Hi, I want our first anodic bonders in the hands of pressure-sensor labs as soon as we can. These people join silicon chips to glass bases a few at a time, and today they do it with tweezers and a hot plate. What they need is a benchtop seven-axis machine: a four-axis vacuum manipulator, a furnace with three bonding stations on a two-axis table, a stand for the parts, and a microscope to watch it all. We'll build 10 a year.

The chips are 5 mm square and weigh 0.1 g with their glass. A finished stack is 1.2 to 2.2 mm thick. Keep at least 16 on the stand. The manipulator has to press with a measured force of up to 3 N. Bonding runs at 450 °C with up to 1,000 V, and the furnace's outer casing must stay below 80 °C. Straight moves need steps of 1 µm or finer and should come back to a taught place within 5 µm; turning needs 0.01° or finer. It stands on a lab bench under a shelf, so 700 mm wide, 550 deep and 650 high, not counting the plugs and cables outside. Two people must be able to lift it, so 50 kg at most. The lab gives us 230 V and 550 W for the whole system, air at 4 bar, and vacuum 0.8 bar below the room. The electronics get their own cabinet next to it.

Aim for €15,000 a machine in parts and machining. A small precision machining shop makes the pieces. They have no wire eroder, and we have no money for moulds or casting patterns. One fitter puts it together.

# The design

**What a 0.1 g chip asks for**

The chip's weight is nothing; the position and the heat are the work. The worst load on the manipulator is the 3 N press at the tip of its arm. The furnace must hold 450 °C a few centimetres above a precision slide. The rest is carrying a square chip from stand to station, keeping it square, and letting the operator see it land.

**A quarter turn instead of a long reach**

A plain X-Y gantry would have to travel about 190 mm both ways to cover carrier and stations. I use a swinging arm of 176 mm on two 50 mm stages. With the arm at a right angle, the stages reach all 18 square pockets of the carrier. A quarter turn then brings the chip to the station, still square. The taught 87° must still become 90°. The stages only choose the pocket and correct.

Over the furnace the needle always lands at one point, under one fixed microscope. The furnace table brings each station there: 80 mm of travel along the row, which has a 23 mm pitch, and 10 mm across. Moving the microscope instead would put a long slide on top of a tall column.

Everything stands on an aluminium deck, 604 × 476 × 25 mm. It weighs 0.604 × 0.476 × 0.025 × 2,700 = 19 kg. The same plate in steel would weigh 56 kg and break the 50 kg limit alone.

**One micrometre from a plain stepper**

Every straight axis driven by a motor has a ground ball screw of 1 mm lead. At 200 steps a turn and eighth steps, that is 1 / 1,600 = 0.63 µm. A 2 mm lead would give 1.25 µm and miss the target. The price rules out glass scales and encoders, so play has to go instead: preloaded nuts, a preloaded bearing pair and crossed-roller rails, with miniature profile rails on the furnace's 80 mm axis.

X carries about 4 kg and Y less; each needs a few tens of newtons. Their 0.2 N·m motors give 2π × 0.2 / 0.001 = 1,250 N before losses; I rate the axes at 500 N, with a 780 N peak. A stall is therefore the case that sizes the pins. At the full 1,250 N it makes 99 MPa of shear on one 4 mm dowel, and 138 MPa on the nut bracket's two hollow 3 mm pins.

**Getting a chip over the rim**

The lift travels 12 mm. At the top the needle's tip is 175 mm above the deck and the furnace's rim is at 171, so a 2.2 mm stack passes with 1.8 mm to spare.

A motor in line under the lift screw would raise the arm, furnace, stand and lens together by its own length and a coupling's. I stand it beside the screw and use a 1:1 toothed belt. The 0.04 N·m motor gives 250 N before losses, rated at 100 N, against about 20 N of weight and 3 N of pressing.

**Turning without play**

A direct motor would move the tip 0.7 mm per eighth step. A single-start worm on a 50-tooth bronze wheel brings the step to 1.8 / 8 / 50 = 0.0045°, or 0.014 mm at the tip. The wheel is hobbed straight through and lapped in with its worm. The mesh has a little backlash so that it cannot bind, and a spiral spring of 0.15 to 0.2 N·m keeps it on one flank. The drive is rated at 1.5 N·m. A crossed-roller ring takes the tilting moment, 3 N × 0.176 m = 0.53 N·m.

**Seeing and feeling the landing**

An upright nozzle would hide the chip from the lens. Mine leans 30°, so its hub stays more than 10 mm behind the tip.

The force sensor sits in the arm: an aluminium 7075 double beam with four webs, each 0.8 × 5 mm. At 3 N the webs bend with 1.5 N × 6 mm = 9 N·mm, or 17 MPa, and the tip's moment adds about 8 MPa. The shop cannot wire-erode, so the webs are what remains between two 8.4 mm holes and the milled flats. A 0.1 mm gap to the sleeve keeps an overload above an estimated 15 N off the webs.

**450 °C above a precision slide**

Aluminium would go soft here, so the hearth is stainless 304, 24 × 70 × 14 mm, with two 150 W cartridge heaters. It weighs about 0.16 kg, so heating takes 0.16 × 500 × 430 / 300 = 115 s before losses.

It stands on two steatite posts, 8 mm thick and 20 high, that leak about 5 W. Stainless posts would leak some 30 W. Insulation fills the cavity, the aluminium shell has milled fins, and mica washers part the shell from the slide below. A cut-out on the shell trips at 70 °C.

Three small air cylinders push tungsten contact wires onto the stacks. At 4 bar a 10 mm bore gives 31 N. Phenolic yokes and alumina bushes keep the 1,000 V off the metalwork. The long screw's tail bearing can slide 0.5 mm, since the base grows more than the screw.

A fourth cylinder keeps the cross axis' nut on one flank. From bumper to bumper that axis runs 10 + 2 × 3 = 16 mm. An 18 mm stroke would do, but it must be ordered specially and could hold up the first machines, so I take the stock stroke of 20 mm. Its barrel is 32 mm long, 2 mm more than the shorter stroke needs. With the axis at its bumper, 10 mm stay free between the barrel and the furnace's riser, where the 4 mm air hose turns out.

**A lens under a shelf**

The lens works at about 100 mm, which leaves room for the arm beneath it. The focus slide stands beside the lens. Above the camera it would need another 180 mm and reach about 700 mm. A coil spring under the slide carries the optics.

**Bar, sheet and few different pieces**

At 10 machines a year, castings and mouldings are out. Frames and brackets are milled from 6061 bar and plate, with corner radii for ordinary cutters. Walls, covers and shields are laser-cut sheet. X and Y share one stage base and one table. One nut bracket and one bearing block serve all six screws, so those come in batches of 60. Motors, screws, guides, bearings, cylinders, heaters, optics and connectors are bought.

**Lines that move**

Each axis has one round cable, with a grip wherever it flexes at its wall socket. The tightest is the 8 mm cable of the furnace's cross axis, which rolls in a U only 235 mm long. Force signal and vacuum hose leave the back of the arm in a free loop.

**Building and servicing**

Each nut bracket is screwed to its table on the bench and reamed with it. Screws, lift, rotary stage, arm and furnace are built aside; dowels place the bearing blocks and the lift. The order on the deck is X, Y, furnace table, furnace and clamps, lift, swing, arm, stand, column, walls. The lift comes off whole for a new belt. Nozzle and needle change as one.

**Check against the brief**

- Seven axes, three stations: met.
- Microscope: sees the stations, not the stand; whether that does is to be asked of the buyer.
- Chips on the stand: met, 18 square pockets for 16.
- Stacks of 1.2 to 2.2 mm: met. The tightest place is over the heat shield's screw heads, with 1.1 mm.
- 3 N: met for drive, 23 of 100 N; calibration to be tested. Strength isn't shown: the ceramic needle bends with 3 N × 9 mm, or 68 MPa, so its grade must be settled.
- 450 °C, and casing below 80 °C: to be tested, once the shell's heat balance is worked out.
- 1,000 V: to be tested for insulation. First the 1.25 mm gap between electrode and earthed heat shield must be checked or widened.
- Steps: met as commanded, 0.63 µm and 0.0045°.
- Return within 5 µm: to be tested. The arm alone grows 4 µm per kelvin, so a correction for heat must be worked out.
- Size: met. About 631 mm wide over the hose unions, 495 deep with the arm swung to the rear, and 570 high over the camera cable.
- Mass: met on an estimate of 44 kg.
- 230 V, 550 W: missed on the ratings. The heaters take 300 W, so all else must stay within 250 W; the cabinet's supplies are rated at 275 W. Heating must pause while the axes move, or the 24 V supply shrink.
- Air and vacuum: met. On the needle's 0.6 mm bore the vacuum holds 0.28 mm² × 0.08 N/mm² = 0.02 N, twenty times the chip's weight.
- €15,000: not costed. Open-loop steppers, shared pieces and bar stock serve it.

Trade-offs I accept:

- Without encoders, a lost step goes unseen until the next homing, whose interval must be set.
- No axis has a brake. Whether drag holds the lift's 20 / 2π = 3.2 N·mm without power stays open; if not, its motor needs one.
- Reamed nut brackets and tables are mated pairs.
- The camera clears the focus motor's bracket by 2.6 mm.

design.py (build123d, millimetres) builds the pieces and their assembly, and ends with product, the parts list, where each made piece names the folder of its shop programs. Its other words: bodies: what moves as one, the first standing still; joins: how the copies of a body hold; joints: a tree, each at 0 in the pose drawn; stops: copies that meet at the end of a range; couples: gears, screws, belts and cables; springs: their two ends; cables: drawn only; order: each copy with the way it comes from, and how far; show: about six seconds of the product at work; prop: only held or worked on; slings: cloth or cord fast to two bodies; yearly: how many are made in a year; spec: the ratings, loads, sizes and flows of such a product; drives: what moves each axis; tools: tool points with their payload; tolerances: datums, sizes and fits that matter, by piece. Part 1 of 5:

FILE: design.py
"""Seven-axis anodic bonder: a four-axis vacuum manipulator, a three-station furnace on a two-axis table, a parts stand and a microscope."""
import math
from collections import defaultdict, namedtuple
from contextlib import contextmanager
from functools import cache

from build123d import *


def both(half):
    """From -half to +half."""
    return (-half, half)


def grid(us, vs):
    return [(u, v) for u in us for v in vs]


def row(count, pitch):
    """Evenly spaced places, centred on zero."""
    return [(k - (count - 1) / 2) * pitch for k in range(count)]


def polar(radius, angle):
    return (radius * math.cos(math.radians(angle)), radius * math.sin(math.radians(angle)))


# ---------------------------------------------------------------- Sizes: fasteners and fits
Metric = namedtuple("Metric", "pitch clear head sink key")
METRIC = {2: Metric(0.4, 2.4, 3.8, 4.3, 1.5), 2.5: Metric(0.45, 2.9, 4.5, 5, 2), 3: Metric(0.5, 3.4, 5.5, 6, 2.5),
          4: Metric(0.7, 4.5, 7, 7.5, 3), 6: Metric(1, 6.6, 10, 11, 5), 8: Metric(1.25, 9, 13, 14, 6)}
BUTTON_HEAD = {2.5: (4.7, 1.4), 3: (5.7, 1.65), 4: (7.6, 2.2)}
# A set of screws: their heads look toward side and bear at seat; their threads begin at joint.
Screws = namedtuple("Screws", "size length side seat joint points kind", defaults=["Screw"])
LEAD_IN, REAM_STOCK, REAM_ROOM = 0.4, 0.2, 0.8
PLAY, PRESS = 0.03, 0.01  # off the shaft in a slip fit; off the bore for a pressed bearing
NIP = 0.2  # a clamped bearing stands this far out of its seat, so that the cap bears on it
DOWEL_D, DOWEL_LENGTH, PIN_D = 4, 8, 3
DIAMOND_SHANK = DOWEL_D + 0.02  # r6 in H7 always grips, so that a diamond pin cannot turn
DIAMOND_LAND, DIAMOND_WIDTH = 0.8, 3  # the relieved head of a diamond pin
CLOCKING_FLAT = (4.4, 0.5)  # width and depth of the flat under a set screw
LUG_SHEET, TOOTHED_WASHER = 0.8, {3: (6, 3.2, 0.4), 4: (8, 4.3, 0.5)}  # DIN 6798 A, drawn pressed flat
CLIP_SCREW, CLIP_WIDTH, CLIP_REACH, CORD_D = Screws(4, 8, "+z", 1, 0, [(0, 0)]), 8, 7.5, 5
MAGNET_D, MAGNET_HEIGHT = 3, 2
SOCKET_THREAD, PLUG_THREAD, SOCKET_FLANGE = 10, 12, 2  # M12 x 1 round connector, IEC 61076-2-101, with an M10 x 1 tail
PLUG_LENGTH = 30
LIMIT_BOARD, BOARD_HOLE = (36, 12, 1.6), 2.2
LIMIT_GAP, ORIGIN_AT, HEADER_AT = 4, 6.5, -8.2  # between the two limit switches; the origin switch; the plug
# A switch trips 2.6 to 4.5 ahead of its magnet: 0.5 to 2.4 past the end of the working travel, and always before the bumper.
TRIP, OVERTRAVEL = 5, 3  # at the end of the working travel: from the magnet to its switch, and on to the bumper
LEAD_GROMMET, LONG_GROMMET = (5.5, 4.5, 7), (5.5, 3.5, 12)
BOARD_SCREWS = Screws(2, 5, "+z", LIMIT_BOARD[2], 0, grid(both(15), [0]), "Hex screw")  # a flat spanner reaches them under a table

# ---------------------------------------------------------------- Sizes: motors
Motor = namedtuple("Motor", "frame length cap corner spigot shaft screws")
MOTOR_42 = Motor(42, 41, 10, 7, 22, 13, Screws(3, 6, "+z", 2.7, 0, tuple(grid(both(15.5), both(15.5)))))  # NEMA 17 face
MOTOR_38 = Motor(38, 36, 7, 4, 20, 13, Screws(3, 40, "-z", -34, 0, tuple(grid(both(14.5), both(14.5)))))
MOTOR_28 = Motor(28, 25, 5, 2, 22, 11, Screws(2.5, 6, "+z", 3.5, 0, tuple(grid(both(11.5), both(11.5)))))  # NEMA 11 face, tapped M2.5
MOTOR_SHAFT, REAR_SHAFT, FLAT = 5, 8, 0.5

# ---------------------------------------------------------------- Sizes: ball screw drive
# x runs along the screw from the inner face of the bearing block; the motor lies toward -x.
SCREW_D, SCREW_LEAD, JOURNAL_D, DRIVE_END_D = 8, 1, 5, 4
AXIS_HEIGHT = 10  # of the screw above the floor of its base
PAIR_D, PAIR_WIDTH, PAIR_SHOULDER_D = 13, 8, 10.5
TAIL_BEARING_D, TAIL_BEARING_WIDTH = 9, 4
TAIL_FLOAT = 0.5  # the long screw's tail bearing slides in an H7 seat, as the base grows more than the screw
BLOCK_LENGTH, BLOCK_WIDTH, BLOCK_BOSS, BLOCK_TOP, BLOCK_FOOT = 12, 46, 26, 9.5, -3
CAP = (25, 17, 2)
THREAD_END, DRIVE_END, PULLEY_END = -17, -33, -27
BRACKET_FACE, MOTOR_FACE = -36, -52
COUPLING_D, COUPLING_LENGTH, COUPLING_BORE, COUPLING_AT, COUPLING_SCREW = 14, 24, 16.8, -36, 8.5
SLIT, KEY_WINDOW = 0.6, 16
DISC_PACKS, DISC_D, DISC_GAP = both(3.5), 11, 1.2
NUT_D, NUT_LENGTH, NUT_FLANGE = 13, 14, (26, 15, 4)
HANGER_LENGTH, HANGER_WIDTH, HANGER_Z = 12, 36, (-9, 4)
BUMPER_D, BUMPER_HEIGHT, BUMPER_THREAD, BUMPER_STUD, BUMPER_Y = 6, 4, 4, 6, 15
BRACKET_Y, BRACKET_Z, BRACKET_SOCKET = (-45, 37), (-19.5, 22), (-33, 11)
BRACKET_STEP, GUARD_TOP = (5, 0.5), 4
SCREEN_SCREW = Screws(3, 6, "+z", GUARD_TOP, GUARD_TOP, [(-32.5, -22.5)], "Button screw")  # for the screen of the motor's leads
BLOCK_SCREWS = Screws(3, 12, "+z", BLOCK_FOOT, -AXIS_HEIGHT, grid([-BLOCK_LENGTH / 2], both(18)))
CAP_SCREWS = Screws(2.5, 6, "-x", -BLOCK_LENGTH - CAP[2], -BLOCK_LENGTH, grid(both(9.5), [0]))
BRACKET_SCREWS = Screws(4, 20, "-x", MOTOR_FACE + 4.5, BRACKET_FACE, grid(both(26), [-14.5]))
LUG_SCREW = Screws(4, 20, "+z", 3.5, -AXIS_HEIGHT, [(-27, 17)])
NUT_SCREWS = Screws(3, 10, "-x", -NUT_FLANGE[2], 0, grid(both(10), [0]))
HANGER_SCREWS = Screws(3, 8, "+z", HANGER_Z[1] + 2.7, HANGER_Z[1], grid([8.5], both(14.5)))
# Dowels and pins take the thrust, and keep nut, bearings and motor in line.
HANGER_PINS, HANGER_PIN_LENGTH, HANGER_PIN_BORE = grid([3], both(14.5)), 10, 1.8  # coiled pins, which grip their open holes
BLOCK_DOWELS, BRACKET_DOWELS = grid([-BLOCK_LENGTH / 2], both(11)), grid(both(6), [0])
BLOCK_NOTCH = 34  # the end of a table passes over the bearing block

# ---------------------------------------------------------------- Sizes: crossed-roller slides
# x runs along the travel and z up from the underside of the base. way: from the middle to each row of rollers.
Slide = namedtuple("Slide", "way half rail rail_at table block nut travel pose preload board", defaults=[0])
STAGE = Slide(33, 48, 120, 8, 60, -83, -26, (-22, 28), 0, (-50, 0, 50), 3)
X_STAGE = STAGE._replace(travel=(-33, 17))  # it stops short of the furnace's clamps, wherever they stand
Y_STAGE = STAGE._replace(pose=10)
LIFT = Slide(26, 35, 45, -11.5, 25, -36, -14, (-10, 2), -10, both(15))  # a carried die clears the furnace's rim by 2.5
CROSS = Slide(26, 41, 45, -7, 25, -36, -14, (-10, 0), -5, both(17), -5)
FOCUS = Slide(26, 41, 45, 0, 25, -36, -14, (-10, 10), 0, both(9))
FLOOR, SIDE_TOP, RAIL_SEAT, RIB_TOP, ROOF, NUT_ROOF, STAGE_HEIGHT = 10, 15, 16, 20, 24, 28, 30
CHANNEL = 37
RAIL_WIDTH, RAIL_HEIGHT, RAIL_GAP, RAIL_PITCH, RAIL_HOLES, ROLLER = 6, 6, 0.5, 15, -3.5, 1.4  # size 2 crossed-roller guide
RAIL_SINK, ADJUSTING_ROOM = 2.1, 0.2
STAGE_BODY, COVER_AT, SIDE_COVER = 140, -55, (140, 18, 1.5)
STAGE_SCREWS = Screws(4, 12, "+z", 5.5, 0, grid((-27.5, 59.5), both(40)))
STAGE_DOWELS = grid((-8, 40), [0])
COVER_SCREWS = Screws(3, 6, "-y", COVER_AT - SIDE_COVER[2], COVER_AT, grid(both(20), [6]), "Button screw")

# ---------------------------------------------------------------- Sizes: deck and surround
DECK = (604, 476, 25)
DECK_AT = (-32, -46)
FOOT_D, FOOT_HEIGHT, FOOT_PLACES = 40, 15, grid(both(260), both(198))
WALL_HEIGHT, WALL_SKIRT, WALL_SHEET, HEM_LENGTH, HEM_RADIUS = 132, 22, 1.5, 8, 0.75
WALL_RAIL, WALL_RAIL_LEVELS = (8, 20), (10, 97)
LONG_WALL_SCREWS, SIDE_WALL_SCREWS, SKIRT_LEVEL = both(200), both(205), -12
BULKHEADS = [(70 + 20 * k, 55) for k in range(8)]
MAINS, THERMOCOUPLES, HIGH_VOLTAGE = 1, 2, 3  # their bulkheads in the right wall, behind that of the cross axis
BULKHEAD_NUT, GRIP_D, GRIP_NOSE_D, GRIP_LENGTH, GRIP_NOSE, GRIP_HOLLOW = 3, 14, 12, 18, 4, 12  # a back shell with a cord grip, behind the nut
GRIPPED = [{0: 8}, {3: 9, 4: 8}]  # right and left wall: bulkhead and diameter of each cable that an axis flexes right up to its socket
INLET_LINES = ((CORD_D, 1.8), (3, -2.9))  # the heater cord and the deck's earth wire: diameter and height in the inlet's hood
MANIFOLD_AT, MANIFOLD, VALVE_PITCH, THROTTLE = (66, 160), (30, 56, 32), 11, (8, 18)
MANIFOLD_SCREWS = Screws(4, 16, "+z", 10, 0, grid([0], both(23)))
GROMMET_D, GROMMETS = 20, [(-104, 44), (-128, 161), (12, 168), (108, 172), (-270, -60), (-270, -30)]
# Every earth point is masked against its coat and takes a toothed washer under the lug.
EARTH_STACK = TOOTHED_WASHER[4][2] + LUG_SHEET
EARTH_SCREW = Screws(4, 8, "+z", EARTH_STACK, 0, [(0, 0)])
DECK_EARTH, LONG_WALL_STUD, SIDE_WALL_STUD = (267, 211), (280, 32), (-222, 32)
DECK_CLIP, SQUEEZE = (232, -40), 0.6

# ---------------------------------------------------------------- Sizes: lift, from the swing axis on the Y table
LIFT_X, LIFT_Y, LIFT_BASE, LIFT_WALL_TOP, LOW_WALL_TOP = both(40), (-52, 26), 12, 74, 54
CHEEK, LIFT_FRONT, LIFT_ORIGIN = 4.5, 7, 64
LIFT_MOTOR_AT, LIFT_EAR = (-55, -18), (-71, -46, 10)
LIFT_TOE, BELT_TAKE_UP = (27, -64), (-1, 3)  # the motor slides inward to take the belt and outward to tension it
BELT_ROOM, PULLEY_D, PULLEY_HEIGHT, BELT_WIDTH, BELT_THICKNESS = 7, 12.2, 8.8, 3, 1.2
RAM_DEPTH = 70
TOP_PLATE_Z, TOP_PLATE_REBATE = (79, 87), 1.5
TOP_PLATE = [(34, -40), (34, 38), (-38, 38), (-38, -8), (-20, -26, 6), (-20, -40)]
DOG_X, DOG_Y, DOG_Z, LIFT_BOARD_Z = both(7), (-50, -44), (26, 81), 48
HOOD_X, HOOD_Y, HOOD_Z, HOOD_WALL = both(18), (-59, -52), (2, 68), 3.5
HOOD_HOLLOW = [(24, 66.5), (-16, 66.5, 3.5), (-16, 7), (-24, 7), (-24, -4), (-9, -4), (-9, 24), (24, 24)]  # for the board and its lead
SOCKET_BLOCK_X, SOCKET_BLOCK_Y, SOCKET_BLOCK_TOP, LIFT_SOCKET = (-66, -43), (-45, -36), 36, (-54.5, 27)
LIFT_SCREWS = Screws(4, 12, "+z", 6.5, 0, [(33.5, -58), (-53.5, 4)])  # outside the box, so that the lift comes off whole for a new belt
LIFT_MOTOR_SCREWS = MOTOR_28.screws._replace(points=[(x, y) for x, y in MOTOR_28.screws.points if x < 0 or y > 0])  # the belt covers the fourth hole
GUIDE_SCREWS = Screws(4, 16, "-z", 4.5, LIFT_BASE, grid(both(22), [19]))
CHEEK_SCREWS = Screws(2.5, 6, "+x", LIFT_X[1] - 2.7, LIFT_X[1] - CHEEK, grid((-48.5, 22.5), (23, 43, 63)))
LOW_CHEEK_SCREWS = CHEEK_SCREWS._replace(points=[(y, z) for y, z in CHEEK_SCREWS.points if z < LOW_WALL_TOP])
TOP_PLATE_SCREWS = Screws(4, 10, "+z", TOP_PLATE_Z[0] + 3.5, TOP_PLATE_Z[0], grid(both(27), [-10]) + [(27, -34)])
DOG_SCREWS = Screws(3, 12, "-y", DOG_Y[0], DOG_Y[1], grid([0], (61, 72)), "Button screw")
HOOD_SCREWS = Screws(3, 12, "-y", HOOD_Y[0], HOOD_Y[1], [(-5, 19)], "Button screw")
SOCKET_BLOCK_SCREWS = Screws(3, 12, "-z", 5, LIFT_BASE, grid((-62.5, -46.5), [-40.5]))
LIFT_KNOB = [(0, 0), (16, 0), (16, 2), (14, 2), (14, 9.5), (13, 10), (0, 10)]
KNOB_SCREW, KNOB_BORE = 4.2, 7.2

# ---------------------------------------------------------------- Sizes: rotary stage; x runs along the worm
WORM_ANGLE, SWING_RANGE = 45, (-219, 55)
HOUSING_HALF, HOUSING_END, HOUSING_BACK, HOUSING_HEIGHT = 32, 33, 39, 29
MODULE, WHEEL_TEETH, WORM_PITCH_D, PRESSURE_ANGLE, BACKLASH = 0.7, 50, 9, 20, 0.035  # an eighth of a step turns the arm 0.0045 degrees
WORM_Y, WORM_Z = (MODULE * WHEEL_TEETH + WORM_PITCH_D) / 2, 14
WORM_LEAD = math.pi * MODULE
HELIX_ANGLE = math.degrees(math.atan(MODULE / WORM_PITCH_D))
WORM_LENGTH, WORM_BODY_D, WORM_SHOULDER, WORM_ROOM_D = 10, 6.5, -13, 11
SWING_MOTOR_FACE, WORM_TAIL_SEAT = -48, -18
WHEEL_Z, WHEEL_HUB_D, WHEEL_PILOT_D, WHEEL_ROOM_D = (11, 17), 25, 8, 39
# A spiral spring under the wheel keeps it on one flank of the worm over the whole swing, and takes up wear.
BARREL_D, BARREL_HEIGHT, BARREL_FLOOR, ARBOR_D, TANG_Z, TANG_FLAT = 30, 8, 1, 12, (2, 9), 3
RING_BORE, RING_D, RING_WIDTH = 20, 36, 8  # crossed-roller ring
CLAMP_RING = (50, 32, 2)
TURNTABLE_D, TURNTABLE_Z = 52, (33, 38)
SENSOR_BLOCK_X, SENSOR_BLOCK_Y, SENSOR_BLOCK_TOP = both(19), (32, HOUSING_BACK), 43
ROTARY_COVER_X, ROTARY_COVER_Z, THIN_SHEET = (-12, 32), (1, 32), 1
BOX = (29, 24, 26)
BOX_SOCKET, BOX_WIRE = (-13, 13), (-10, 6)
SWING_KNOB = [(0, 0), (10, 0), (10, 10.5), (9, 11), (0, 11)]
HOUSING_SCREWS = Screws(3, 30, "+z", 24, 0, [(0, -36), (-14, 34), (14, 34)])
BARREL_SCREWS = Screws(3, 8, "-z", -4.5, 0, [polar(11, 225 + turn) for turn in both(60)])
RING_SCREWS = Screws(2.5, 6, "+z", HOUSING_HEIGHT + CLAMP_RING[2], HOUSING_HEIGHT, [polar(21.5, 45 + 90 * k) for k in range(4)], "Button screw")
WHEEL_SCREWS = Screws(2.5, 12, "-z", WHEEL_Z[0] + 2.7, HOUSING_HEIGHT - RING_WIDTH + 0.2, [polar(7, 120 * k) for k in range(3)])
SWING_BRACKET_SCREWS = Screws(3, 16, "-x", SWING_MOTOR_FACE + 4.5, -HOUSING_END, grid((WORM_Y - 14, WORM_Y + 14), [WORM_Z]))
SPARE_HOLES = grid([-36], [WORM_Y + y for y in both(13.5)])
SENSOR_BLOCK_SCREWS = Screws(2.5, 16, "+z", SENSOR_BLOCK_TOP - 3, HOUSING_HEIGHT, grid(both(6), [35.5]))
ROTARY_COVER_SCREWS = Screws(3, 6, "-y", -HOUSING_HALF - THIN_SHEET, -HOUSING_HALF, grid([8], (9, 25)), "Button screw")
BOX_SCREWS = Screws(2.5, 35, "-x", -BOX[0], 0, grid([-3.5], (4, 22)))
LID_SCREWS = Screws(2.5, 5, "-y", -BOX[1] - THIN_SHEET, -BOX[1], grid([-25], (4, 22)), "Button screw")

# ---------------------------------------------------------------- Sizes: arm; x runs along it from the swing axis
ARM_HEIGHT, ARM_ANGLE = 203, -40
ARM_D, ARM_BORE, ARM_TAIL, ARM_SEAM, ARM_FRONT, ARM_CABLE_HOLE = 24, 18, -39, 55, 94, 12
SLEEVE_BORE, SLEEVE_SPIGOT, TUBE_SEAT, ARM_HOLLOW, ARM_END_WALL = 15, 12, 14, 17, 18
GLAND_THREAD, GLAND_PITCH, GLAND_SCREW, GLAND_SEAL = 16, 1.5, 7, 8  # a sunk gland in the tail grips cable and hose
ARM_LINES = ((6, -2), (3, 3.3))  # the cable and the hose: diameter and place across the arm
FLEXURE_TAIL, FLEXURE_BOSS, BEAM_X, BEAM_WIDTH, BEAM_HEIGHT = 45, 58, (68, 92), 5, 10
BEAM_HOLES, BEAM_HOLE_D, BEAM_SLOT, TAIL_FLAT, HOSE_Y = (74, 86), 8.4, 4, -3, 4.3  # milled, not wire-eroded
# The lift creeps the last 0.5 to a die at 0.2 mm/s and stops on the force signal, which then rises by 0.03 N a millisecond.
OVERLOAD_GAP = 0.1  # the beam's free end meets the sleeve at 15 N
HOSE_HOLE, HOSE_ROOM_D, HOSE_ROOM_X = 3.2, 10, 95.5
COLLAR_D, COLLAR_X, COLLAR_BORE, COLLAR_STUD, BOND_LINE = 17, (100, 114), 13, 6.5, 0.05
COLLAR_PIN, COLLAR_PINS = (2, 4), (COLLAR_X[0] + 3, COLLAR_X[1] - 3)  # from below
NECK_D, NECK_STEP, NECK_END, HOLDER_FLANGE = 20, 121, 129, 133
HOLDER_SPIGOT_D, HOLDER_SPIGOT, HOLDER_WIDTH, HOLDER_Z = 8, 8, 10, (-7, 4)
REACH, TIP_DROP, NOZZLE_LEAN = 176, 40, 30
# The nozzle's sizes count up its axis from the tip.
NEEDLE_D, NEEDLE_LENGTH, NOZZLE_MOUTH, NOZZLE_HUB, NOZZLE_SEAT, NOZZLE_TOP = 1.6, 23, 18, 30, 38, 44.5
NOZZLE_STEM_D, NOZZLE_HUB_D, NOZZLE_SOCKET = 4, 11, 10
HOSE_BORE, VACUUM_BORE, THROAT_D, THROAT_END, NEEDLE_SEAT_D = 2.5, 2.1, 1.2, 27, 1.7
BARB_THREAD, BARB_STUD, BARB_LENGTH, NOZZLE_FLAT = 3, 3, 7, (2.4, 0.3)
SADDLE_LENGTH, SADDLE_WIDTH, SADDLE_TOP, SADDLE_BOTTOM, SADDLE_FOOT, SADDLE_SLIT = 27, 36, 15, -18, (44, 26, 5), 7
AMPLIFIER = (46, 12, 1.6)
SADDLE_SCREWS = Screws(3, 8, "+z", SADDLE_BOTTOM + 3.2, SADDLE_BOTTOM, grid(both(17.5), both(8.5)))
SADDLE_CLAMP = Screws(2.5, 10, "+z", 4, -SLIT / 2, [(-1, -15)])
AMPLIFIER_SCREWS = Screws(2, 5, "+z", TAIL_FLAT + AMPLIFIER[2], TAIL_FLAT, grid((48, 54), [0]))
SLEEVE_SET_SCREWS = (60, 64.5)
TUBE_SET_SCREW, NECK_SET_SCREW = 49, 125  # from below
SADDLE_SET_SCREW = -7  # from behind

# ---------------------------------------------------------------- Sizes: the furnace's long axis; x runs toward the rear
LONG_AT, LONG_BASE_X, LONG_WIDTH, LONG_FLOOR, END_PLATE, END_PLATE_HEIGHT = 143, (-145, 113), 94, 12, 8, 45
LONG_TRAVEL, LONG_BLOCK, LONG_NUT = (-3, 77), -107, -26
FLANGE = (6, 50, 43)
CARRIAGE_AT, CARRIAGE_LENGTH, CARRIAGE_WIDTH, CARRIAGE_Z = -53, 100, 92, (14, 55)
PROFILE_RAIL, PROFILE_RAIL_AT, PROFILE_RAIL_Y = (180, 7, 4.8), -16, 27.5  # size 7 miniature guide
RAIL_SHOULDER = (3, 1)  # each rail is pushed against one while it is screwed down
RUNNER, RUNNER_X = (30.8, 17, 8), both(30)
LONG_BOARD_Y, WIRE_GROOVE_Z = -40.5, 8
BELLOWS_WIDTH, BELLOWS_Z, PLEATS, PLEAT_DEPTH, CLOTH = 88, (13, 40), 13, 5, 0.4  # closed up, a pleat keeps 2.6
STRIP_WIDTH, STRIP_SHEET = 11, 1.5
ADAPTER = (96, 79, 8)
LONG_SCREWS = Screws(4, 16, "+z", 7.5, 0, grid((-130, 97), both(12)))
LONG_DOWELS, PLATE_DOWELS, FLANGE_DOWELS = grid((-90, 40), [0]), grid(both(12), [0]), grid(both(16), [0])
MOTOR_PLATE_SCREWS = Screws(3, 10, "-x", LONG_BASE_X[0] - 4.5, LONG_BASE_X[0], grid(both(42), [5]))
END_PLATE_SCREWS = MOTOR_PLATE_SCREWS._replace(side="+x", seat=LONG_BASE_X[1] + 4.5, joint=LONG_BASE_X[1])
FLANGE_SCREWS = Screws(3, 12, "-x", MOTOR_FACE, MOTOR_FACE + FLANGE[0], grid(both(21.5), both(18)))
PROFILE_RAIL_SCREWS = Screws(2, 6, "+z", 2.5, 0, grid(row(12, 15), [0]))
RUNNER_SCREWS = Screws(2, 20, "+z", RUNNER[2] + 18, RUNNER[2], grid(both(6.5), both(6)))
FRAME_SCREWS = Screws(2, 5, "+x", CARRIAGE_LENGTH / 2 + STRIP_SHEET, CARRIAGE_LENGTH / 2, grid(both(26), [42.5]))
STRIP_SCREWS = Screws(3, 6, "-y", -LONG_WIDTH / 2 - STRIP_SHEET, -LONG_WIDTH / 2, grid((-115, 56), [5]), "Button screw")
ADAPTER_SCREWS = Screws(4, 20, "+z", CARRIAGE_Z[1] + 13.5, CARRIAGE_Z[1], grid(both(44), both(28)))

# ---------------------------------------------------------------- Sizes: furnace and clamps, about the furnace's middle, up from the deck
FURNACE_AT, CROSS_Y = (156, -38), -21
FURNACE, FURNACE_Z, CAVITY, CAVITY_RADIUS, FURNACE_FLOOR = (80, 106), (121, 171), (66, 94), 7, 131
FIN_PITCH, FIN_GAP, FIN_DEPTH, SIDE_GROOVES, END_GROOVES = 3, 1.5, 3, 16, 22
CLAMPS, STATION_X, STATION_DEPTH = row(3, 23), 6, 0.4
STATIONS = [y - 1.5 for y in CLAMPS]  # each contact wire passes beside the needle, which holds the middle of the die
STATION, STATION_RELIEF = 6.2, 2.4
HEARTH, HEARTH_Z = (24, 70), (151, 165)
HEATER_D, HEATER_LENGTH, HEATERS = 6, 70, grid((STATION_X - 6.5, STATION_X + 6.5), [157.5])
PROBE_D, PROBE_DEPTH, PROBES = 1.5, 12, grid((STATION_X - 2, STATION_X + 2), [162])  # for the regulator and for the limiter
POST_D, SHIELD_POST_D, LEAD_HOLE, LEAD_HOLE_D, THERMOSTAT_AT = 8, 6, (STATION_X, -40.5), 12, (-8, 0)
LID_POST, SHIELD, SHIELD_X, SHIELD_Z = 30, (14, 72), -11, 169
LID_Z = FURNACE_FLOOR + LID_POST + TOOTHED_WASHER[3][2]
TERMINAL, TERMINALS = (10, 20, 6), grid([26.5], both(14))
TERMINAL_PEG_D, TERMINAL_PEG_AT = 2, 6.5
HEAT_BREAK = (8, 3.2, 1.5)  # four mica washers keep the shell's warmth out of the cross slide
RISER_X, RISER, RISER_HALF, RISER_Z, RISER_LEG = 34, 8, 46, (93, FURNACE_Z[0] - HEAT_BREAK[2]), (-25, 75)
RISER_ROW, CROSS_TABLE_TOP = (-40, -19, 19, 40), 38
CYLINDER, CYLINDER_BORE, ROD_D, ROD_OUT, ROD_THREAD, CLAMP_STROKE = (25, 21, 20), 10, 5, 1, 8, 10
CYLINDER_CAP, PISTON, AIR_PORT, HOSE_D = 2, 3, (-21, 7.2), 4  # the port looks down through the shelf
CYLINDER_X, CYLINDER_Z, PRELOAD_AT = -68, 160, (-36.5, 82)
PRELOAD_LENGTH = 32
PRELOAD_STROKE, PRELOAD_OUT, PRELOAD_THREAD = 20, 9, 13  # a stock stroke; the axis uses 16 of it
ELECTRODE_D, ELECTRODE_LENGTH, ELECTRODE_THREAD, ELECTRODE_RISE, BUSH_D, BUSH_LENGTH, BUSH_OUT = 2.5, 33, 9, 7, 5, 12, 2.5
BUSH_BORE = 3.5  # the bush only insulates; the cylinder guides the electrode
# The contact wire rides up on stacks 1 to 2.5 thick and presses with 0.06 to 0.45 N. Heel and toe: its underside above the station's floor.
WIRE_D, WIRE_CRIMP, WIRE_HEEL, WIRE_TOE, WIRE_RAMP, CONTACT_X = 0.5, 6, 0.75, 2.8, 5, 4.5
# Rod and electrode sit in blind holes from opposite faces, which leaves 11 of creepage between them.
YOKE, YOKE_NOSE, ELECTRODE_SEAT = (9, 10, (-5, 11)), (6, 5), 4.5
CLAMP_PLATE_X, CLAMP_PLATE_Z, CLAMP_ARM, SHELF_Z, SHELF_HALF = (-44, -38), (88, RISER_Z[1]), 8, (145, 150), 34
SHELL_SCREWS = Screws(3, 30, "-z", RISER_Z[0] + 3.5, FURNACE_Z[0], grid([0], both(29.5)))
RISER_SCREWS = Screws(3, 16, "+x", RISER_X + RISER / 2, RISER_X - RISER / 2, grid(RISER_ROW, [97]))
LOWER_PLATE_SCREWS = RISER_SCREWS._replace(side="-x", seat=CLAMP_PLATE_X[0] + 3.3, joint=-RISER_X + RISER / 2)
UPPER_PLATE_SCREWS = Screws(3, 8, "-x", CLAMP_PLATE_X[0] + 3.3, CLAMP_PLATE_X[1], grid(RISER_ROW, [113]))
CLAMP_ARM_SCREWS = Screws(3, 8, "+x", CLAMP_PLATE_X[1] - 3.3, CLAMP_PLATE_X[0], grid([0], (105, 115)))
SHELF_SCREWS = Screws(3, 8, "+z", SHELF_Z[1] - 3.2, SHELF_Z[0], grid((CYLINDER_X - 16, CYLINDER_X - 5), [0]))
CYLINDER_SCREWS = Screws(3, 10, "-z", -CYLINDER[2] / 2 - 5, -CYLINDER[2] / 2, grid([-CYLINDER[0] / 2], both(7.2)))
HEARTH_SCREWS = Screws(3, 16, "+z", HEARTH_Z[1] - 3.3, HEARTH_Z[0], grid([STATION_X], both(11.5)))  # the rear one stays finger-tight, as the hearth grows
SHIELD_SCREWS = Screws(3, 6, "+z", SHIELD_Z + THIN_SHEET, SHIELD_Z, grid([SHIELD_X - 2], both(31)), "Button screw")
TERMINAL_SCREWS = Screws(3, 10, "+z", LID_Z + THIN_SHEET + TERMINAL[2] / 2, FURNACE_FLOOR + LID_POST, TERMINALS)
SHELL_EARTH_AT, HEARTH_EARTH_AT, SHELL_CLIP = (-10, -24), (STATION_X, 155), (23, -44)

# ---------------------------------------------------------------- Sizes: parts stand
STAND_AT, PLATFORM, STAND_FOOT, PLATFORM_Z = (-11, -176), 72, 8, (153, 161.5)
POST_WIDTH, POST_WALL, POST_Y = 40, 7, (-22, 14)
STAND_TOE = -52
FRAME, FRAME_Z, CARRIER, CARRIER_HEIGHT = 66, (158, 166), 55, 4
POCKET, POCKET_DEPTH, POCKET_COLUMNS, POCKET_ROWS, ROUND_ROW, TRAY_Y = 5.8, 2.5, row(6, 7.8), (18, 10.5, 3), -4.5, (-20.5, -9.5)
DIE = (5, 5, 1.5)
INDEX_PIN_AT, INDEX_PIN_LENGTH = (-20, 24), 6  # the carrier seats one way round only
STAND_SCREWS = Screws(6, 16, "+z", STAND_FOOT, 0, grid(both(12), (-42, -2)))
POST_POINTS = [(-14, 10.5), (14, 10.5), (0, -16)]
POST_FOOT_SCREWS = Screws(3, 12, "-z", 3.5, STAND_FOOT, POST_POINTS)
POST_TOP_SCREWS = Screws(3, 8, "+z", FRAME_Z[0] - 3.2, PLATFORM_Z[0], POST_POINTS)
STAND_FRAME_SCREWS = Screws(2.5, 8, "-z", PLATFORM_Z[0] + 1, FRAME_Z[0], grid(both(30.3), [0]))

# ---------------------------------------------------------------- Sizes: column and microscope; y counts from the optical axis
COLUMN_AT, COLUMN_GAP, COLUMN_CHEEK = (166, 0), 30, 8
COLUMN_FOOT, COLUMN_Y, COLUMN_KNEE = (90, 10), (100, 165), 217
COLUMN_THROAT, THROAT_Z, COLUMN_FOOT_Y = 126, (158, 174), (124, 178)  # leaves 25 for a finger behind the furnace's table
COLUMN_DOWELS = grid(both(35), [151])
OPTICAL_X = FURNACE_AT[0] + STATION_X - COLUMN_AT[0]  # the microscope looks at the stations with the cross axis in the middle
HEAD_Y, HEAD_Z, FOCUS_HEIGHT = (66, 86), (305, 385), 340  # the camera clears the motor bracket at any angle
WEB_Y, WEB_Z = (150, 160), (60, 230)
FOCUS_END, SPRING_SEAT, SPRING_RECESS = 40, 8, 2
SPRING_D, SPRING_WIRE, SPRING_COILS, SPRING_FREE = 15.4, 1, 8, 72
SPRING_FITTED = FOCUS_END + SPRING_RECESS - FOCUS.nut - HANGER_LENGTH
LENS_D, LENS_BOTTOM, LENS_LENGTH, LENS_CLAMP, CLAMP_SLIT = 32, 266, 150, 20, 1.5
C_MOUNT = 25.4  # 1 inch, 32 threads
VALVE, VALVE_AT, VENT, VENTS = (22, 24, 28), (146, 219), (8, 1, 1.2), row(3, 3)
REDUCER, REDUCER_OUT, REDUCER_Z = (10, 22), 14.5, 163
COLUMN_SCREWS = Screws(6, 20, "+z", COLUMN_FOOT[1], 0, grid(both(35), (133, 169)))
COLUMN_FOOT_SCREWS = Screws(4, 16, "-z", 4.5, COLUMN_FOOT[1], grid([0], (132, 145.5, 159)))
WEB_SCREWS = Screws(4, 16, "+x", COLUMN_GAP / 2 + COLUMN_CHEEK, COLUMN_GAP / 2, grid([155], (75, 185)))
HEAD_SCREWS = WEB_SCREWS._replace(points=grid([HEAD_Y[1] - 7], (330, 375)))
FOCUS_SCREWS = Screws(4, 12, "+z", 5.5, 0, grid((-18, 26), [y - OPTICAL_X for y in both(8)]))
SPRING_SEAT_SCREWS = Screws(4, 16, "+x", FOCUS_END + SPRING_SEAT, FOCUS_END, grid(both(16), [5]))
LENS_FOOT_SCREWS = Screws(4, 16, "+z", STAGE_HEIGHT + 8, STAGE_HEIGHT, grid([0], both(36.5)))
LENS_CLAMP_SCREW = Screws(4, 16, "+y", 8, -CLAMP_SLIT / 2, [(0, HEAD_Y[0] + 29.5)])
VALVE_SCREWS = Screws(3, 25, "-x", -COLUMN_CHEEK / 2 - VALVE[0] + 3, -COLUMN_CHEEK / 2, grid([VALVE_AT[0] - 6], (VALVE_AT[1] - 9, VALVE_AT[1] + 9)))

# ---------------------------------------------------------------- Where the units stand
DECK_TOP = Pos(0, 0, FOOT_HEIGHT + DECK[2])
DECK_FRAME = DECK_TOP * Pos(*DECK_AT)
X_FRAME = DECK_TOP * Pos(-10, -42)
Y_ON_X = Pos(0, 16, STAGE_HEIGHT) * Rot(0, 0, -90)
Y_FRAME = X_FRAME * Y_ON_X
LIFT_FRAME = DECK_TOP * Pos(0, 0, 2 * STAGE_HEIGHT)
LIFT_SLIDE = Plane((0, LIFT_Y[1], LIFT_ORIGIN), x_dir=(0, 0, 1), z_dir=(0, -1, 0)).location
ROTARY_ON_LIFT = Pos(0, 0, TOP_PLATE_Z[1]) * Rot(0, 0, WORM_ANGLE)
ROTARY_FRAME = LIFT_FRAME * ROTARY_ON_LIFT
WORM_DRIVE = Pos(SWING_MOTOR_FACE - MOTOR_FACE, WORM_Y, WORM_Z)
WORM_PAIR = Pos(HOUSING_END + NIP - BLOCK_LENGTH, WORM_Y, WORM_Z) * Rot(0, 0, 180)
SWING_BOX = Pos(-HOUSING_END, -1.5, 1)
ARM_FRAME = DECK_TOP * Pos(0, 0, ARM_HEIGHT) * Rot(0, 0, ARM_ANGLE)
NOZZLE_AT = Pos(REACH, 0, -TIP_DROP) * Rot(0, -NOZZLE_LEAN, 0)
LONG_FRAME = DECK_TOP * Pos(LONG_AT, 0) * Rot(0, 0, 90)
LONG_DRIVE = Pos(LONG_BLOCK, 0, LONG_FLOOR + AXIS_HEIGHT)
LONG_BOX = Pos(LONG_BASE_X[0] - END_PLATE, -26, 5)
CARRIAGE_FRAME = LONG_FRAME * Pos(CARRIAGE_AT, 0)
FURNACE_FRAME = DECK_TOP * Pos(*FURNACE_AT)
CROSS_FRAME = DECK_TOP * Pos(FURNACE_AT[0] - RISER_X + RISER / 2 + CROSS.table + CROSS.pose, CROSS_Y, CARRIAGE_Z[1] + ADAPTER[2]) * Rot(0, 0, 180)
PRELOAD_FRAME = FURNACE_FRAME * Pos(RISER_X - RISER / 2 - ROD_OUT - PRELOAD_OUT, *PRELOAD_AT)
STAND_FRAME = DECK_TOP * Pos(*STAND_AT)
COLUMN_FRAME = DECK_TOP * Pos(*COLUMN_AT)
MANIFOLD_FRAME = DECK_TOP * Pos(*MANIFOLD_AT) * Rot(0, 0, -90)
LENS_FRAME = COLUMN_FRAME * Pos(OPTICAL_X, 0, LENS_BOTTOM)
FOCUS_SLIDE = Plane((OPTICAL_X, HEAD_Y[0], FOCUS_HEIGHT), x_dir=(0, 0, -1), z_dir=(0, -1, 0)).location


# ================================================================ Features
HERE = Location()
SIDES = {"+x": (1, 0, 0), "-x": (-1, 0, 0), "+y": (0, 1, 0), "-y": (0, -1, 0), "+z": (0, 0, 1), "-z": (0, 0, -1)}
HANGING = (Align.CENTER, Align.CENTER, Align.MAX)
CUT = Mode.SUBTRACT


def spots(side, level, points, at=HERE):
    """Places on the face that looks toward side; points are the other two coordinates in the order x, y, z."""
    axis = "xyz".index(side[1])
    across = (0, 1, 0) if axis == 0 else (1, 0, 0)
    return [at * Plane((*point[:axis], level, *point[axis:]), x_dir=across, z_dir=SIDES[side]).location for point in points]


def spot(side, level, point=(0, 0), at=HERE):
    return spots(side, level, [point], at)[0]


def block(x, y, z, mode=Mode.ADD):
    """A box between three spans."""
    with Locations([tuple(sum(span) / 2 for span in (x, y, z))]):
        Box(*(abs(span[1] - span[0]) for span in (x, y, z)), mode=mode)


def rod(axis, span, d, points=((0, 0),), mode=Mode.ADD):
    """Cylinders along an axis."""
    with Locations(spots("+" + axis, max(span), points)):
        Cylinder(d / 2, abs(span[1] - span[0]), align=HANGING, mode=mode)


def outline(corners):
    """A polygon; a third number at a corner is its radius."""
    if sum(a[0] * b[1] - a[1] * b[0] for a, b in zip(corners, corners[1:] + corners[:1])) < 0:
        corners = corners[::-1]
    with BuildSketch() as sketch:
        Polygon(*[corner[:2] for corner in corners], align=None)
        for u, v, radius in [corner for corner in corners if len(corner) == 3 and corner[2]]:
            fillet(sketch.vertices().sort_by_distance((u, v, 0))[0], radius)
    return sketch.sketch


def rectangle(u, v, radius=0):
    return [(u[0], v[0], radius), (u[1], v[0], radius), (u[1], v[1], radius), (u[0], v[1], radius)]


def mirrored(half):
    """The corners of an outline that is symmetric about its second axis."""
    return half + [(-corner[0], *corner[1:]) for corner in reversed(half)]


def prism(axis, span, corners, mode=Mode.ADD):
    """An outline extruded along an axis."""
    plane = {"x": Plane.YZ.offset(min(span)), "y": Plane.XZ.offset(-max(span)), "z": Plane.XY.offset(min(span))}[axis]
    extrude(plane * outline(corners), abs(span[1] - span[0]), dir=plane.z_dir, mode=mode)


def turned(axis, profile, mode=Mode.ADD):
    """A profile of (diameter, place along the axis) revolved about x or z."""
    corners = [(along, d / 2) if axis == "x" else (d / 2, along) for d, along in profile]
    revolve(Plane.XZ * outline(corners), Axis.X if axis == "x" else Axis.Z, mode=mode)


def drill(places, d, depth):
    with Locations(places):
        Cylinder(d / 2, depth, align=HANGING, mode=CUT)


def seat(places, d, depth):
    """A fitted bore with a lead-in."""
    drill(places, d, depth)
    with Locations(places):
        Cone(d / 2, d / 2 + LEAD_IN, LEAD_IN, align=HANGING, mode=CUT)


def thread(places, size, depth):
    """A blind tapped hole, drilled three pitches deeper."""
    drill(places, size, depth)
    drill(places, size - METRIC[size].pitch, depth + 3 * METRIC[size].pitch)


def tap(screws, at=HERE, through=0):
    """The tapped holes of a set of screws: blind, or through a wall of that thickness."""
    places = spots(screws.side, screws.joint, screws.points, at)
    if through:
        drill(places, screws.size, through)
    else:
        thread(places, screws.size, screws.length - abs(screws.seat - screws.joint) + 2 * METRIC[screws.size].pitch)


def clear(screws, at=HERE, sink=0):
    """The clearance holes of a set of screws, counterbored by sink."""
    drill(spots(screws.side, screws.seat, screws.points, at), METRIC[screws.size].clear, abs(screws.seat - screws.joint))
    if sink:
        drill([place * Pos(0, 0, sink) for place in spots(screws.side, screws.seat, screws.points, at)], METRIC[screws.size].sink, sink)


def reamed(places, d, depth, beyond=REAM_ROOM):
    """A blind reamed seat, drilled a little deeper."""
    seat(places, d, depth)
    drill(places, d - REAM_STOCK, depth + beyond)


def dowel_holes(side, level, points, at=HERE, beyond=REAM_ROOM):
    reamed(spots(side, level, points, at), DOWEL_D, DOWEL_LENGTH / 2 + 0.2, beyond)


def magnet_holes(places):
    drill(places, MAGNET_D + 0.1, MAGNET_HEIGHT)


def flat(place, width=CLOCKING_FLAT[0]):
    """A flat across a round seat, whose floor lies at that place."""
    with Locations(place):
        Box(width, ARM_D, ARM_D, align=(Align.CENTER, Align.CENTER, Align.MIN), mode=CUT)


def between(frame, other):
    """Where other lies, seen from frame."""
    return frame.inverse() * other


# ================================================================ Standard parts
def key_socket(top, across, depth):
    prism("z", (top - depth, top), [polar(across / math.sqrt(3), 60 * k) for k in range(6)], CUT)


def shank(size, length):
    return [(0, -length), (0.76 * size, -length), (size, 0.12 * size - length), (size, 0)]


@cache
def make_screw(size, length):
    head = METRIC[size].head
    with BuildPart() as part:
        turned("z", shank(size, length) + [(head, 0), (head, 0.9 * size), (head - 0.16 * size, size), (0, size)])
        key_socket(size, METRIC[size].key, 0.55 * size)
    return part.part


@cache
def make_button_screw(size, length):
    head, height = BUTTON_HEAD[size]
    with BuildPart() as part:
        with BuildSketch(Plane.XZ):
            with BuildLine():
                Polyline((0.25 * head, height), (0, height), *[(d / 2, z) for d, z in shank(size, length)], (head / 2, 0), (head / 2, 0.15 * height))
                RadiusArc((0.25 * head, height), (head / 2, 0.15 * height), head / 2)
            make_face()
        revolve(axis=Axis.Z)
        key_socket(height, 0.62 * size, 0.6 * height)
    return part.part


@cache
def make_hex_screw(size, length):
    with BuildPart() as part:
        turned("z", shank(size, length) + [(0, 0)])
        prism("z", (0, 0.7 * size), [polar(2 * size / math.sqrt(3), 60 * k) for k in range(6)])
    return part.part


@cache
def make_set_screw(size, length):
    with BuildPart() as part:
        turned("z", shank(size, length) + [(0, 0)])
        key_socket(0, size / 2, 0.39 * length)
    return part.part


@cache
def make_nut(size, across, height):
    with BuildPart() as part:
        with BuildSketch():
            RegularPolygon(across / 2, 6, major_radius=False)
        extrude(amount=height)
        turned("z", [(size, 0), (across, 0), (1.2 * across, 0.2 * height), (1.2 * across, 0.8 * height), (across, height), (size, height)], Mode.INTERSECT)
    return part.part


@cache
def make_sleeve(outer, bore, length):
    """Any plain ring: a bearing's ring, a spacer, a bush."""
    with BuildPart() as part:
        turned("z", [(bore, 0), (outer, 0), (outer, length), (bore, length)])
    return part.part


@cache
def make_dowel(d, length):
    with BuildPart() as part:
        rod("z", (0, length), d)
        chamfer(part.edges().filter_by(GeomType.CIRCLE), d / 10)
    return part.part


@cache
def make_diamond_pin():
    """A dowel whose upper half bears on two lands only, and so has room along x."""
    head, neck = DOWEL_D - PLAY, DOWEL_LENGTH / 2
    tip = math.sqrt(head ** 2 - DIAMOND_LAND ** 2) / 2 * DIAMOND_WIDTH / (DIAMOND_WIDTH - DIAMOND_LAND)
    with BuildPart() as part:
        turned("z", [(0, 0), (DIAMOND_SHANK - 2 * LEAD_IN, 0), (DIAMOND_SHANK, LEAD_IN), (DIAMOND_SHANK, neck), (head, neck), (head, DOWEL_LENGTH - LEAD_IN),
                     (head - 2 * LEAD_IN, DOWEL_LENGTH), (0, DOWEL_LENGTH)])
        for way in both(1):
            prism("z", (neck, DOWEL_LENGTH), [(0, tip), (way * DIAMOND_WIDTH / 2, 0), (0, -tip), (way * DOWEL_D, -tip), (way * DOWEL_D, tip)], CUT)
    return part.part


@cache
def make_magnet():
    with BuildPart() as part:
        rod("z", (0, MAGNET_HEIGHT), MAGNET_D)
    return part.part


@cache
def make_bumper():
    with BuildPart() as part:
        turned("z", shank(BUMPER_THREAD, BUMPER_STUD) + [(BUMPER_D, 0), (BUMPER_D, BUMPER_HEIGHT), (0, BUMPER_HEIGHT)])
        key_socket(BUMPER_HEIGHT, 2.5, 2)
    return part.part


@cache
def make_socket():
    with BuildPart() as part:
        rod("z", (-8, 0), SOCKET_THREAD)
        prism("z", (0, SOCKET_FLANGE), [polar(7.5, 60 * k) for k in range(6)])
        rod("z", (SOCKET_FLANGE, 9), PLUG_THREAD)
        rod("z", (4, 9), 8.4, mode=CUT)
        block(both(0.6), (3.4, 4.5), (4, 9))  # key
    return part.part

@cache
def make_plug():
    with BuildPart() as part:
        turned("z", [(PLUG_THREAD, 0), (16, 0), (17, 1), (17, 11), (15.5, 12.5), (13.5, 12.5), (13.5, 24), (11, 25), (10, PLUG_LENGTH), (0, PLUG_LENGTH),
                     (0, 2.5), (8.2, 2.5), (8.2, 8), (PLUG_THREAD, 8)])
        block(both(0.7), (3.3, 4.5), (2, 7.5), CUT)  # keyway
    return part.part


@cache
def make_back_shell(*lines):
    with BuildPart() as part:
        turned("z", [(SOCKET_THREAD, 0), (GRIP_D, 0), (GRIP_D, GRIP_LENGTH - GRIP_NOSE), (GRIP_NOSE_D, GRIP_LENGTH), (0, GRIP_LENGTH), (0, GRIP_HOLLOW),
                     (SOCKET_THREAD, GRIP_HOLLOW)])
        for line, y in lines:
            rod("z", (GRIP_HOLLOW, GRIP_LENGTH), line, [(0, y)], CUT)
    return part.part


@cache
def make_union():
    with BuildPart() as part:
        rod("z", (-12, 12), SOCKET_THREAD)
        prism("z", (0, 4), [polar(7.5, 60 * k) for k in range(6)])
        rod("z", (-12, 12), 4, mode=CUT)
    return part.part


@cache
def make_lug(size):
    sheet, barrel = (0, size / 5), 0.9 * size
    with BuildPart() as part:
        rod("z", sheet, 2 * size)
        block((0, 2.25 * size), both(barrel / 2), sheet)
        rod("x", (2 * size, 3.5 * size), barrel, [(0, barrel / 2 + 0.1)])
        rod("z", sheet, size + 0.3, mode=CUT)
    return part.part


@cache
def make_clip():
    """A P-clip about its screw; the cord runs along x."""
    sheet, eye = CLIP_SCREW.seat, [(CLIP_REACH, CLIP_SCREW.seat + CORD_D / 2)]
    with BuildPart() as part:
        block(both(CLIP_WIDTH / 2), (-CLIP_WIDTH / 2, CLIP_REACH - 1), (0, sheet))
        rod("x", both(CLIP_WIDTH / 2), CORD_D + 1.8 * sheet, eye)
        rod("x", both(CLIP_WIDTH / 2), CORD_D, eye, CUT)
        clear(CLIP_SCREW)
    return part.part


@cache
def make_twin_seal(d, length):
    """A rubber plug that grips the arm's cable and hose."""
    with BuildPart() as part:
        rod("z", (-length, 0), d)
        for line, y in ARM_LINES:
            rod("z", (-length, 0), line, [(0, y)], CUT)
    return part.part


# ================================================================ Stepper motors: the shaft points along +z from the front face
def motor_slice(motor, span, corner):
    half = motor.frame / 2
    prism("z", span, mirrored([(half - corner, -half, 1), (half, corner - half, 1), (half, half - corner, 1), (half - corner, half, 1)]))
    if motor.screws.side == "-z":
        clear(motor.screws, sink=motor.length + motor.screws.seat)


@cache
def make_motor_front(motor):
    with BuildPart() as part:
        motor_slice(motor, (-0.7 * motor.cap, 0), motor.corner if motor is MOTOR_42 else 1.2)
        rod("z", (0, 2), motor.spigot - PLAY)
        rod("z", (-motor.cap, 2), MOTOR_SHAFT + PLAY, mode=CUT)
        if motor.screws.side == "+z":
            tap(motor.screws, through=4.5)
    return part.part


@cache
def make_motor_stator(motor):
    span = (motor.cap - motor.length, -0.7 * motor.cap)
    with BuildPart() as part:
        motor_slice(motor, span, motor.corner)
        rod("z", span, motor.frame / 2 + 0.4, mode=CUT)
        rod("z", span, motor.frame / 7, [polar(0.35 * motor.frame, 22.5 + 45 * k) for k in range(8)], CUT)  # winding slots
    return part.part


@cache
def make_motor_rear(motor):
    span = (-motor.length, motor.cap - motor.length)
    with BuildPart() as part:
        motor_slice(motor, span, motor.corner if motor is MOTOR_42 else 1.2)
        rod("z", span, MOTOR_SHAFT + PLAY, mode=CUT)
        drill([spot("-z", -motor.length)], 0.87 * motor.frame, 0.3)
        if motor.screws.side == "+z":  # the heads of its own tie screws
            size, heads = METRIC[motor.screws.size - 0.5], spots("-z", -motor.length, motor.screws.points)
            drill(heads, size.sink, 2)
            rod("z", (-motor.length, 2 - motor.length), size.head, motor.screws.points)
            drill(heads, size.key, 1.2)
    return part.part


@cache
def make_motor_rotor(motor):
    with BuildPart() as part:
        rod("z", (-motor.length - REAR_SHAFT, motor.shaft), MOTOR_SHAFT - PLAY)
        rod("z", (motor.cap - motor.length + PLAY, -0.7 * motor.cap - PLAY), motor.frame / 2)
        for span in ((2.5, motor.shaft), (-motor.length - REAR_SHAFT, -motor.length - 1)):
            block(both(3), (MOTOR_SHAFT / 2 - FLAT, 3), span, CUT)
    return part.part


# ================================================================ Ball screw drive
def drive_frame(slide):
    return Pos(slide.block, 0, FLOOR + AXIS_HEIGHT)


def nut_frame(slide):
    """The nut's flange, seen from the table."""
    return Pos(slide.nut, 0, FLOOR + AXIS_HEIGHT)


MOTOR_PLACE = spot("+x", MOTOR_FACE)
BLOCK_SEAT, BRACKET_SEAT = Pos(0, 0, -AXIS_HEIGHT), spot("-x", BRACKET_FACE, (0, BRACKET_SCREWS.points[0][1]))
COUPLING_HOLES = spots("+z", COUPLING_D / 2, grid(both(COUPLING_SCREW), [0]))


@cache
def make_ball_screw(end, drive_end=DRIVE_END, tail=0):
    shoulder = PAIR_WIDTH - BLOCK_LENGTH
    with BuildPart() as part:
        turned("x", [(0, drive_end), (DRIVE_END_D - PLAY, drive_end), (DRIVE_END_D - PLAY, THREAD_END), (JOURNAL_D, THREAD_END), (JOURNAL_D, shoulder),
                     (SCREW_D, shoulder), (SCREW_D, end - 0.5), (SCREW_D - 1, end), (0, end)])
        block((drive_end, THREAD_END - 0.5), both(2), (DRIVE_END_D / 2 - FLAT, 3), CUT)
        if tail:
            rod("x", (end, end + tail), DRIVE_END_D)
    return part.part


@cache
def make_ball_nut():
    with BuildPart() as part:
        rod("x", (-NUT_FLANGE[2], 0), NUT_FLANGE[0])
        block((-NUT_FLANGE[2], 0), both(NUT_FLANGE[0]), both(NUT_FLANGE[1] / 2), Mode.INTERSECT)
        rod("x", (0, NUT_LENGTH), NUT_D - PLAY)
        rod("x", (-NUT_FLANGE[2], NUT_LENGTH), SCREW_D + 2 * PLAY, mode=CUT)
        clear(NUT_SCREWS)
    return part.part


@cache
def make_nut_bracket():
    with BuildPart() as part:
        block((0, HANGER_LENGTH), both(HANGER_WIDTH / 2), HANGER_Z)
        seat([spot("-x", 0)], NUT_D, HANGER_LENGTH)
        tap(NUT_SCREWS, through=HANGER_LENGTH)
        tap(HANGER_SCREWS)
        seat(spots("+z", HANGER_Z[1], HANGER_PINS), PIN_D, HANGER_Z[1] - HANGER_Z[0])  # driven right in, the pins free the table
    return part.part


def hanger_holes(at):
    """A table's holes for the nut bracket."""
    clear(HANGER_SCREWS, at, sink=RAM_DEPTH)
    seat(spots("-z", HANGER_Z[1], HANGER_PINS, at), PIN_D, RAM_DEPTH)


def block_notch(face, travel, z):
    """Room in a table's end for the bearing block, whose inner face lies there with the table at zero."""
    end = face - travel[0] + OVERTRAVEL + 1
    prism("z", z, rectangle((end - BLOCK_NOTCH, end), both(BLOCK_NOTCH / 2), 3.2), CUT)


@cache
def make_bearing_block():
    with BuildPart() as part:
        prism("x", (NIP - BLOCK_LENGTH, 0), mirrored([(BLOCK_WIDTH / 2, -AXIS_HEIGHT), (BLOCK_WIDTH / 2, BLOCK_FOOT), (BLOCK_BOSS / 2, BLOCK_FOOT, 2.1),
                                                      (BLOCK_BOSS / 2, BLOCK_TOP, 7)]))
        seat([spot("-x", NIP - BLOCK_LENGTH)], PAIR_D, PAIR_WIDTH - NIP)
        rod("x", (-BLOCK_LENGTH, 0), PAIR_SHOULDER_D, mode=CUT)
        tap(CAP_SCREWS)
        clear(BLOCK_SCREWS)
        dowel_holes("-z", 0, BLOCK_DOWELS, BLOCK_SEAT)
    return part.part


@cache
def make_bearing_cap():
    with BuildPart() as part:
        prism("x", (CAP_SCREWS.seat, CAP_SCREWS.joint), rectangle(both(CAP[0] / 2 + 0.5), both(CAP[1] / 2), 6))
        rod("x", (CAP_SCREWS.seat, CAP_SCREWS.joint), PAIR_SHOULDER_D, mode=CUT)
        clear(CAP_SCREWS)
    return part.part


@cache
def make_coupling():
    end = COUPLING_LENGTH / 2
    with BuildPart() as part:
        rod("x", both(end), COUPLING_D)
        chamfer(part.edges().filter_by(GeomType.CIRCLE), LEAD_IN)
        for x in DISC_PACKS:
            span = (x - DISC_GAP / 2, x + DISC_GAP / 2)
            rod("x", span, COUPLING_D, mode=CUT)
            rod("x", span, DISC_D)
        seat([spot("-x", -end)], MOTOR_SHAFT, COUPLING_BORE)
        seat([spot("+x", end)], DRIVE_END_D, COUPLING_LENGTH - COUPLING_BORE)
        drill(COUPLING_HOLES, 3, COUPLING_D / 2)
    return part.part


def motor_seat(motor, thickness, at=HERE):
    """The pilot bore for a motor, and the holes for screws that pass through it or go into its face."""
    seat([spot("-x", MOTOR_FACE, at=at)], motor.spigot, thickness)
    if motor.screws.side == "-z":
        tap(motor.screws, at * MOTOR_PLACE)
    else:
        clear(motor.screws, at * MOTOR_PLACE, sink=thickness)


def key_window(top, x=COUPLING_AT - COUPLING_SCREW, y=0):
    """Lets a key reach the coupling's set screw."""
    prism("z", (top - KEY_WINDOW, top), rectangle((x - 3.5, x + 3.5), (y - 7, y + 7), 3.2), CUT)


@cache
def make_motor_bracket():
    with BuildPart() as part:
        block((MOTOR_FACE, BRACKET_FACE), BRACKET_Y, BRACKET_Z)
        block((BRACKET_FACE, -19), (9, 25), (-AXIS_HEIGHT, 8))  # lug
        block((BRACKET_FACE, -29), (-41, -19), (0.5 - AXIS_HEIGHT, GUARD_TOP))  # wire guard
        block((BRACKET_FACE - BRACKET_STEP[0], BRACKET_FACE), BRACKET_Y, (BRACKET_Z[1] - BRACKET_STEP[1], BRACKET_Z[1]), CUT)
        tap(SCREEN_SCREW)
        motor_seat(MOTOR_38, BRACKET_FACE - MOTOR_FACE)
        rod("x", (BRACKET_FACE, 0), MOTOR_38.spigot, mode=CUT)
        key_window(BRACKET_Z[1])
        rod("x", (MOTOR_FACE, BRACKET_FACE), SOCKET_THREAD, [BRACKET_SOCKET], CUT)
        rod("x", (MOTOR_FACE, BRACKET_FACE), 3.4, [(-22, 8)], CUT)  # motor leads
        clear(BRACKET_SCREWS, sink=4.5)
        clear(LUG_SCREW, sink=4.5)
        dowel_holes("-z", 0, BRACKET_DOWELS, BRACKET_SEAT)
    return part.part


# ================================================================ Crossed-roller slides
def rail_screws(length):
    return Screws(2, 8, "+z", RAIL_HEIGHT - RAIL_SINK, 0, grid(row(round(length / RAIL_PITCH), RAIL_PITCH), [RAIL_HOLES]))


def locking_screws(slide):
    """From the table's top into the adjusting rail; they are tightened once the guide is preloaded."""
    top = RAIL_SEAT + RAIL_HEIGHT
    return Screws(3, 8, "+z", top + 4.7, top, [(x, y - slide.way) for x, y in rail_screws(slide.rail).points])


@cache
def make_rail(length, rollers, tapped=False):
    """The rollers run on the line y = 0, half way up."""
    middle = RAIL_HEIGHT / 2
    with BuildPart() as part:
        block(both(length / 2), (-RAIL_WIDTH, -RAIL_GAP), (0, RAIL_HEIGHT))
        size = ROLLER if rollers else ROLLER + PLAY
        prism("x", both(length / 2), [(-size, middle), (0, middle - size), (size, middle), (0, middle + size)], Mode.ADD if rollers else CUT)
        rod("x", both(length / 2 + 1.5), 4, [(RAIL_HOLES, middle)])  # end screws
        clear(rail_screws(length), sink=RAIL_SINK)
        if tapped:
            rod("z", (0, RAIL_HEIGHT), 3, rail_screws(length).points, CUT)
    return part.part


def fixed_rails(slide):
    return [Pos(slide.rail_at, way * slide.way, RAIL_SEAT) * Rot(0, 0, turn) for way, turn in ((1, 0), (-1, 180))]


def moving_rails(slide):
    return [Pos(0, way * slide.way, RAIL_SEAT + RAIL_HEIGHT) * Rot(180, 0, turn) for way, turn in ((1, 0), (-1, 180))]


def bumper_points(nut, travel):
    beyond = OVERTRAVEL + BUMPER_D / 2
    return [(nut + travel[0] - beyond, BUMPER_Y), (nut + HANGER_LENGTH + travel[1] + beyond, BUMPER_Y)]


def board_place(slide):
    return Pos(slide.board, LIMIT_BOARD[1] / 2 - slide.half, FLOOR)


def magnet_row(travel):
    return both((travel[1] - travel[0] + LIMIT_GAP) / 2 + TRIP)


def magnet_places(slide):
    middle = Pos(slide.board - sum(slide.travel) / 2, LIMIT_BOARD[1] / 2 - slide.half)
    return spots("-z", RAIL_SEAT, grid(magnet_row(slide.travel), [0]), middle)
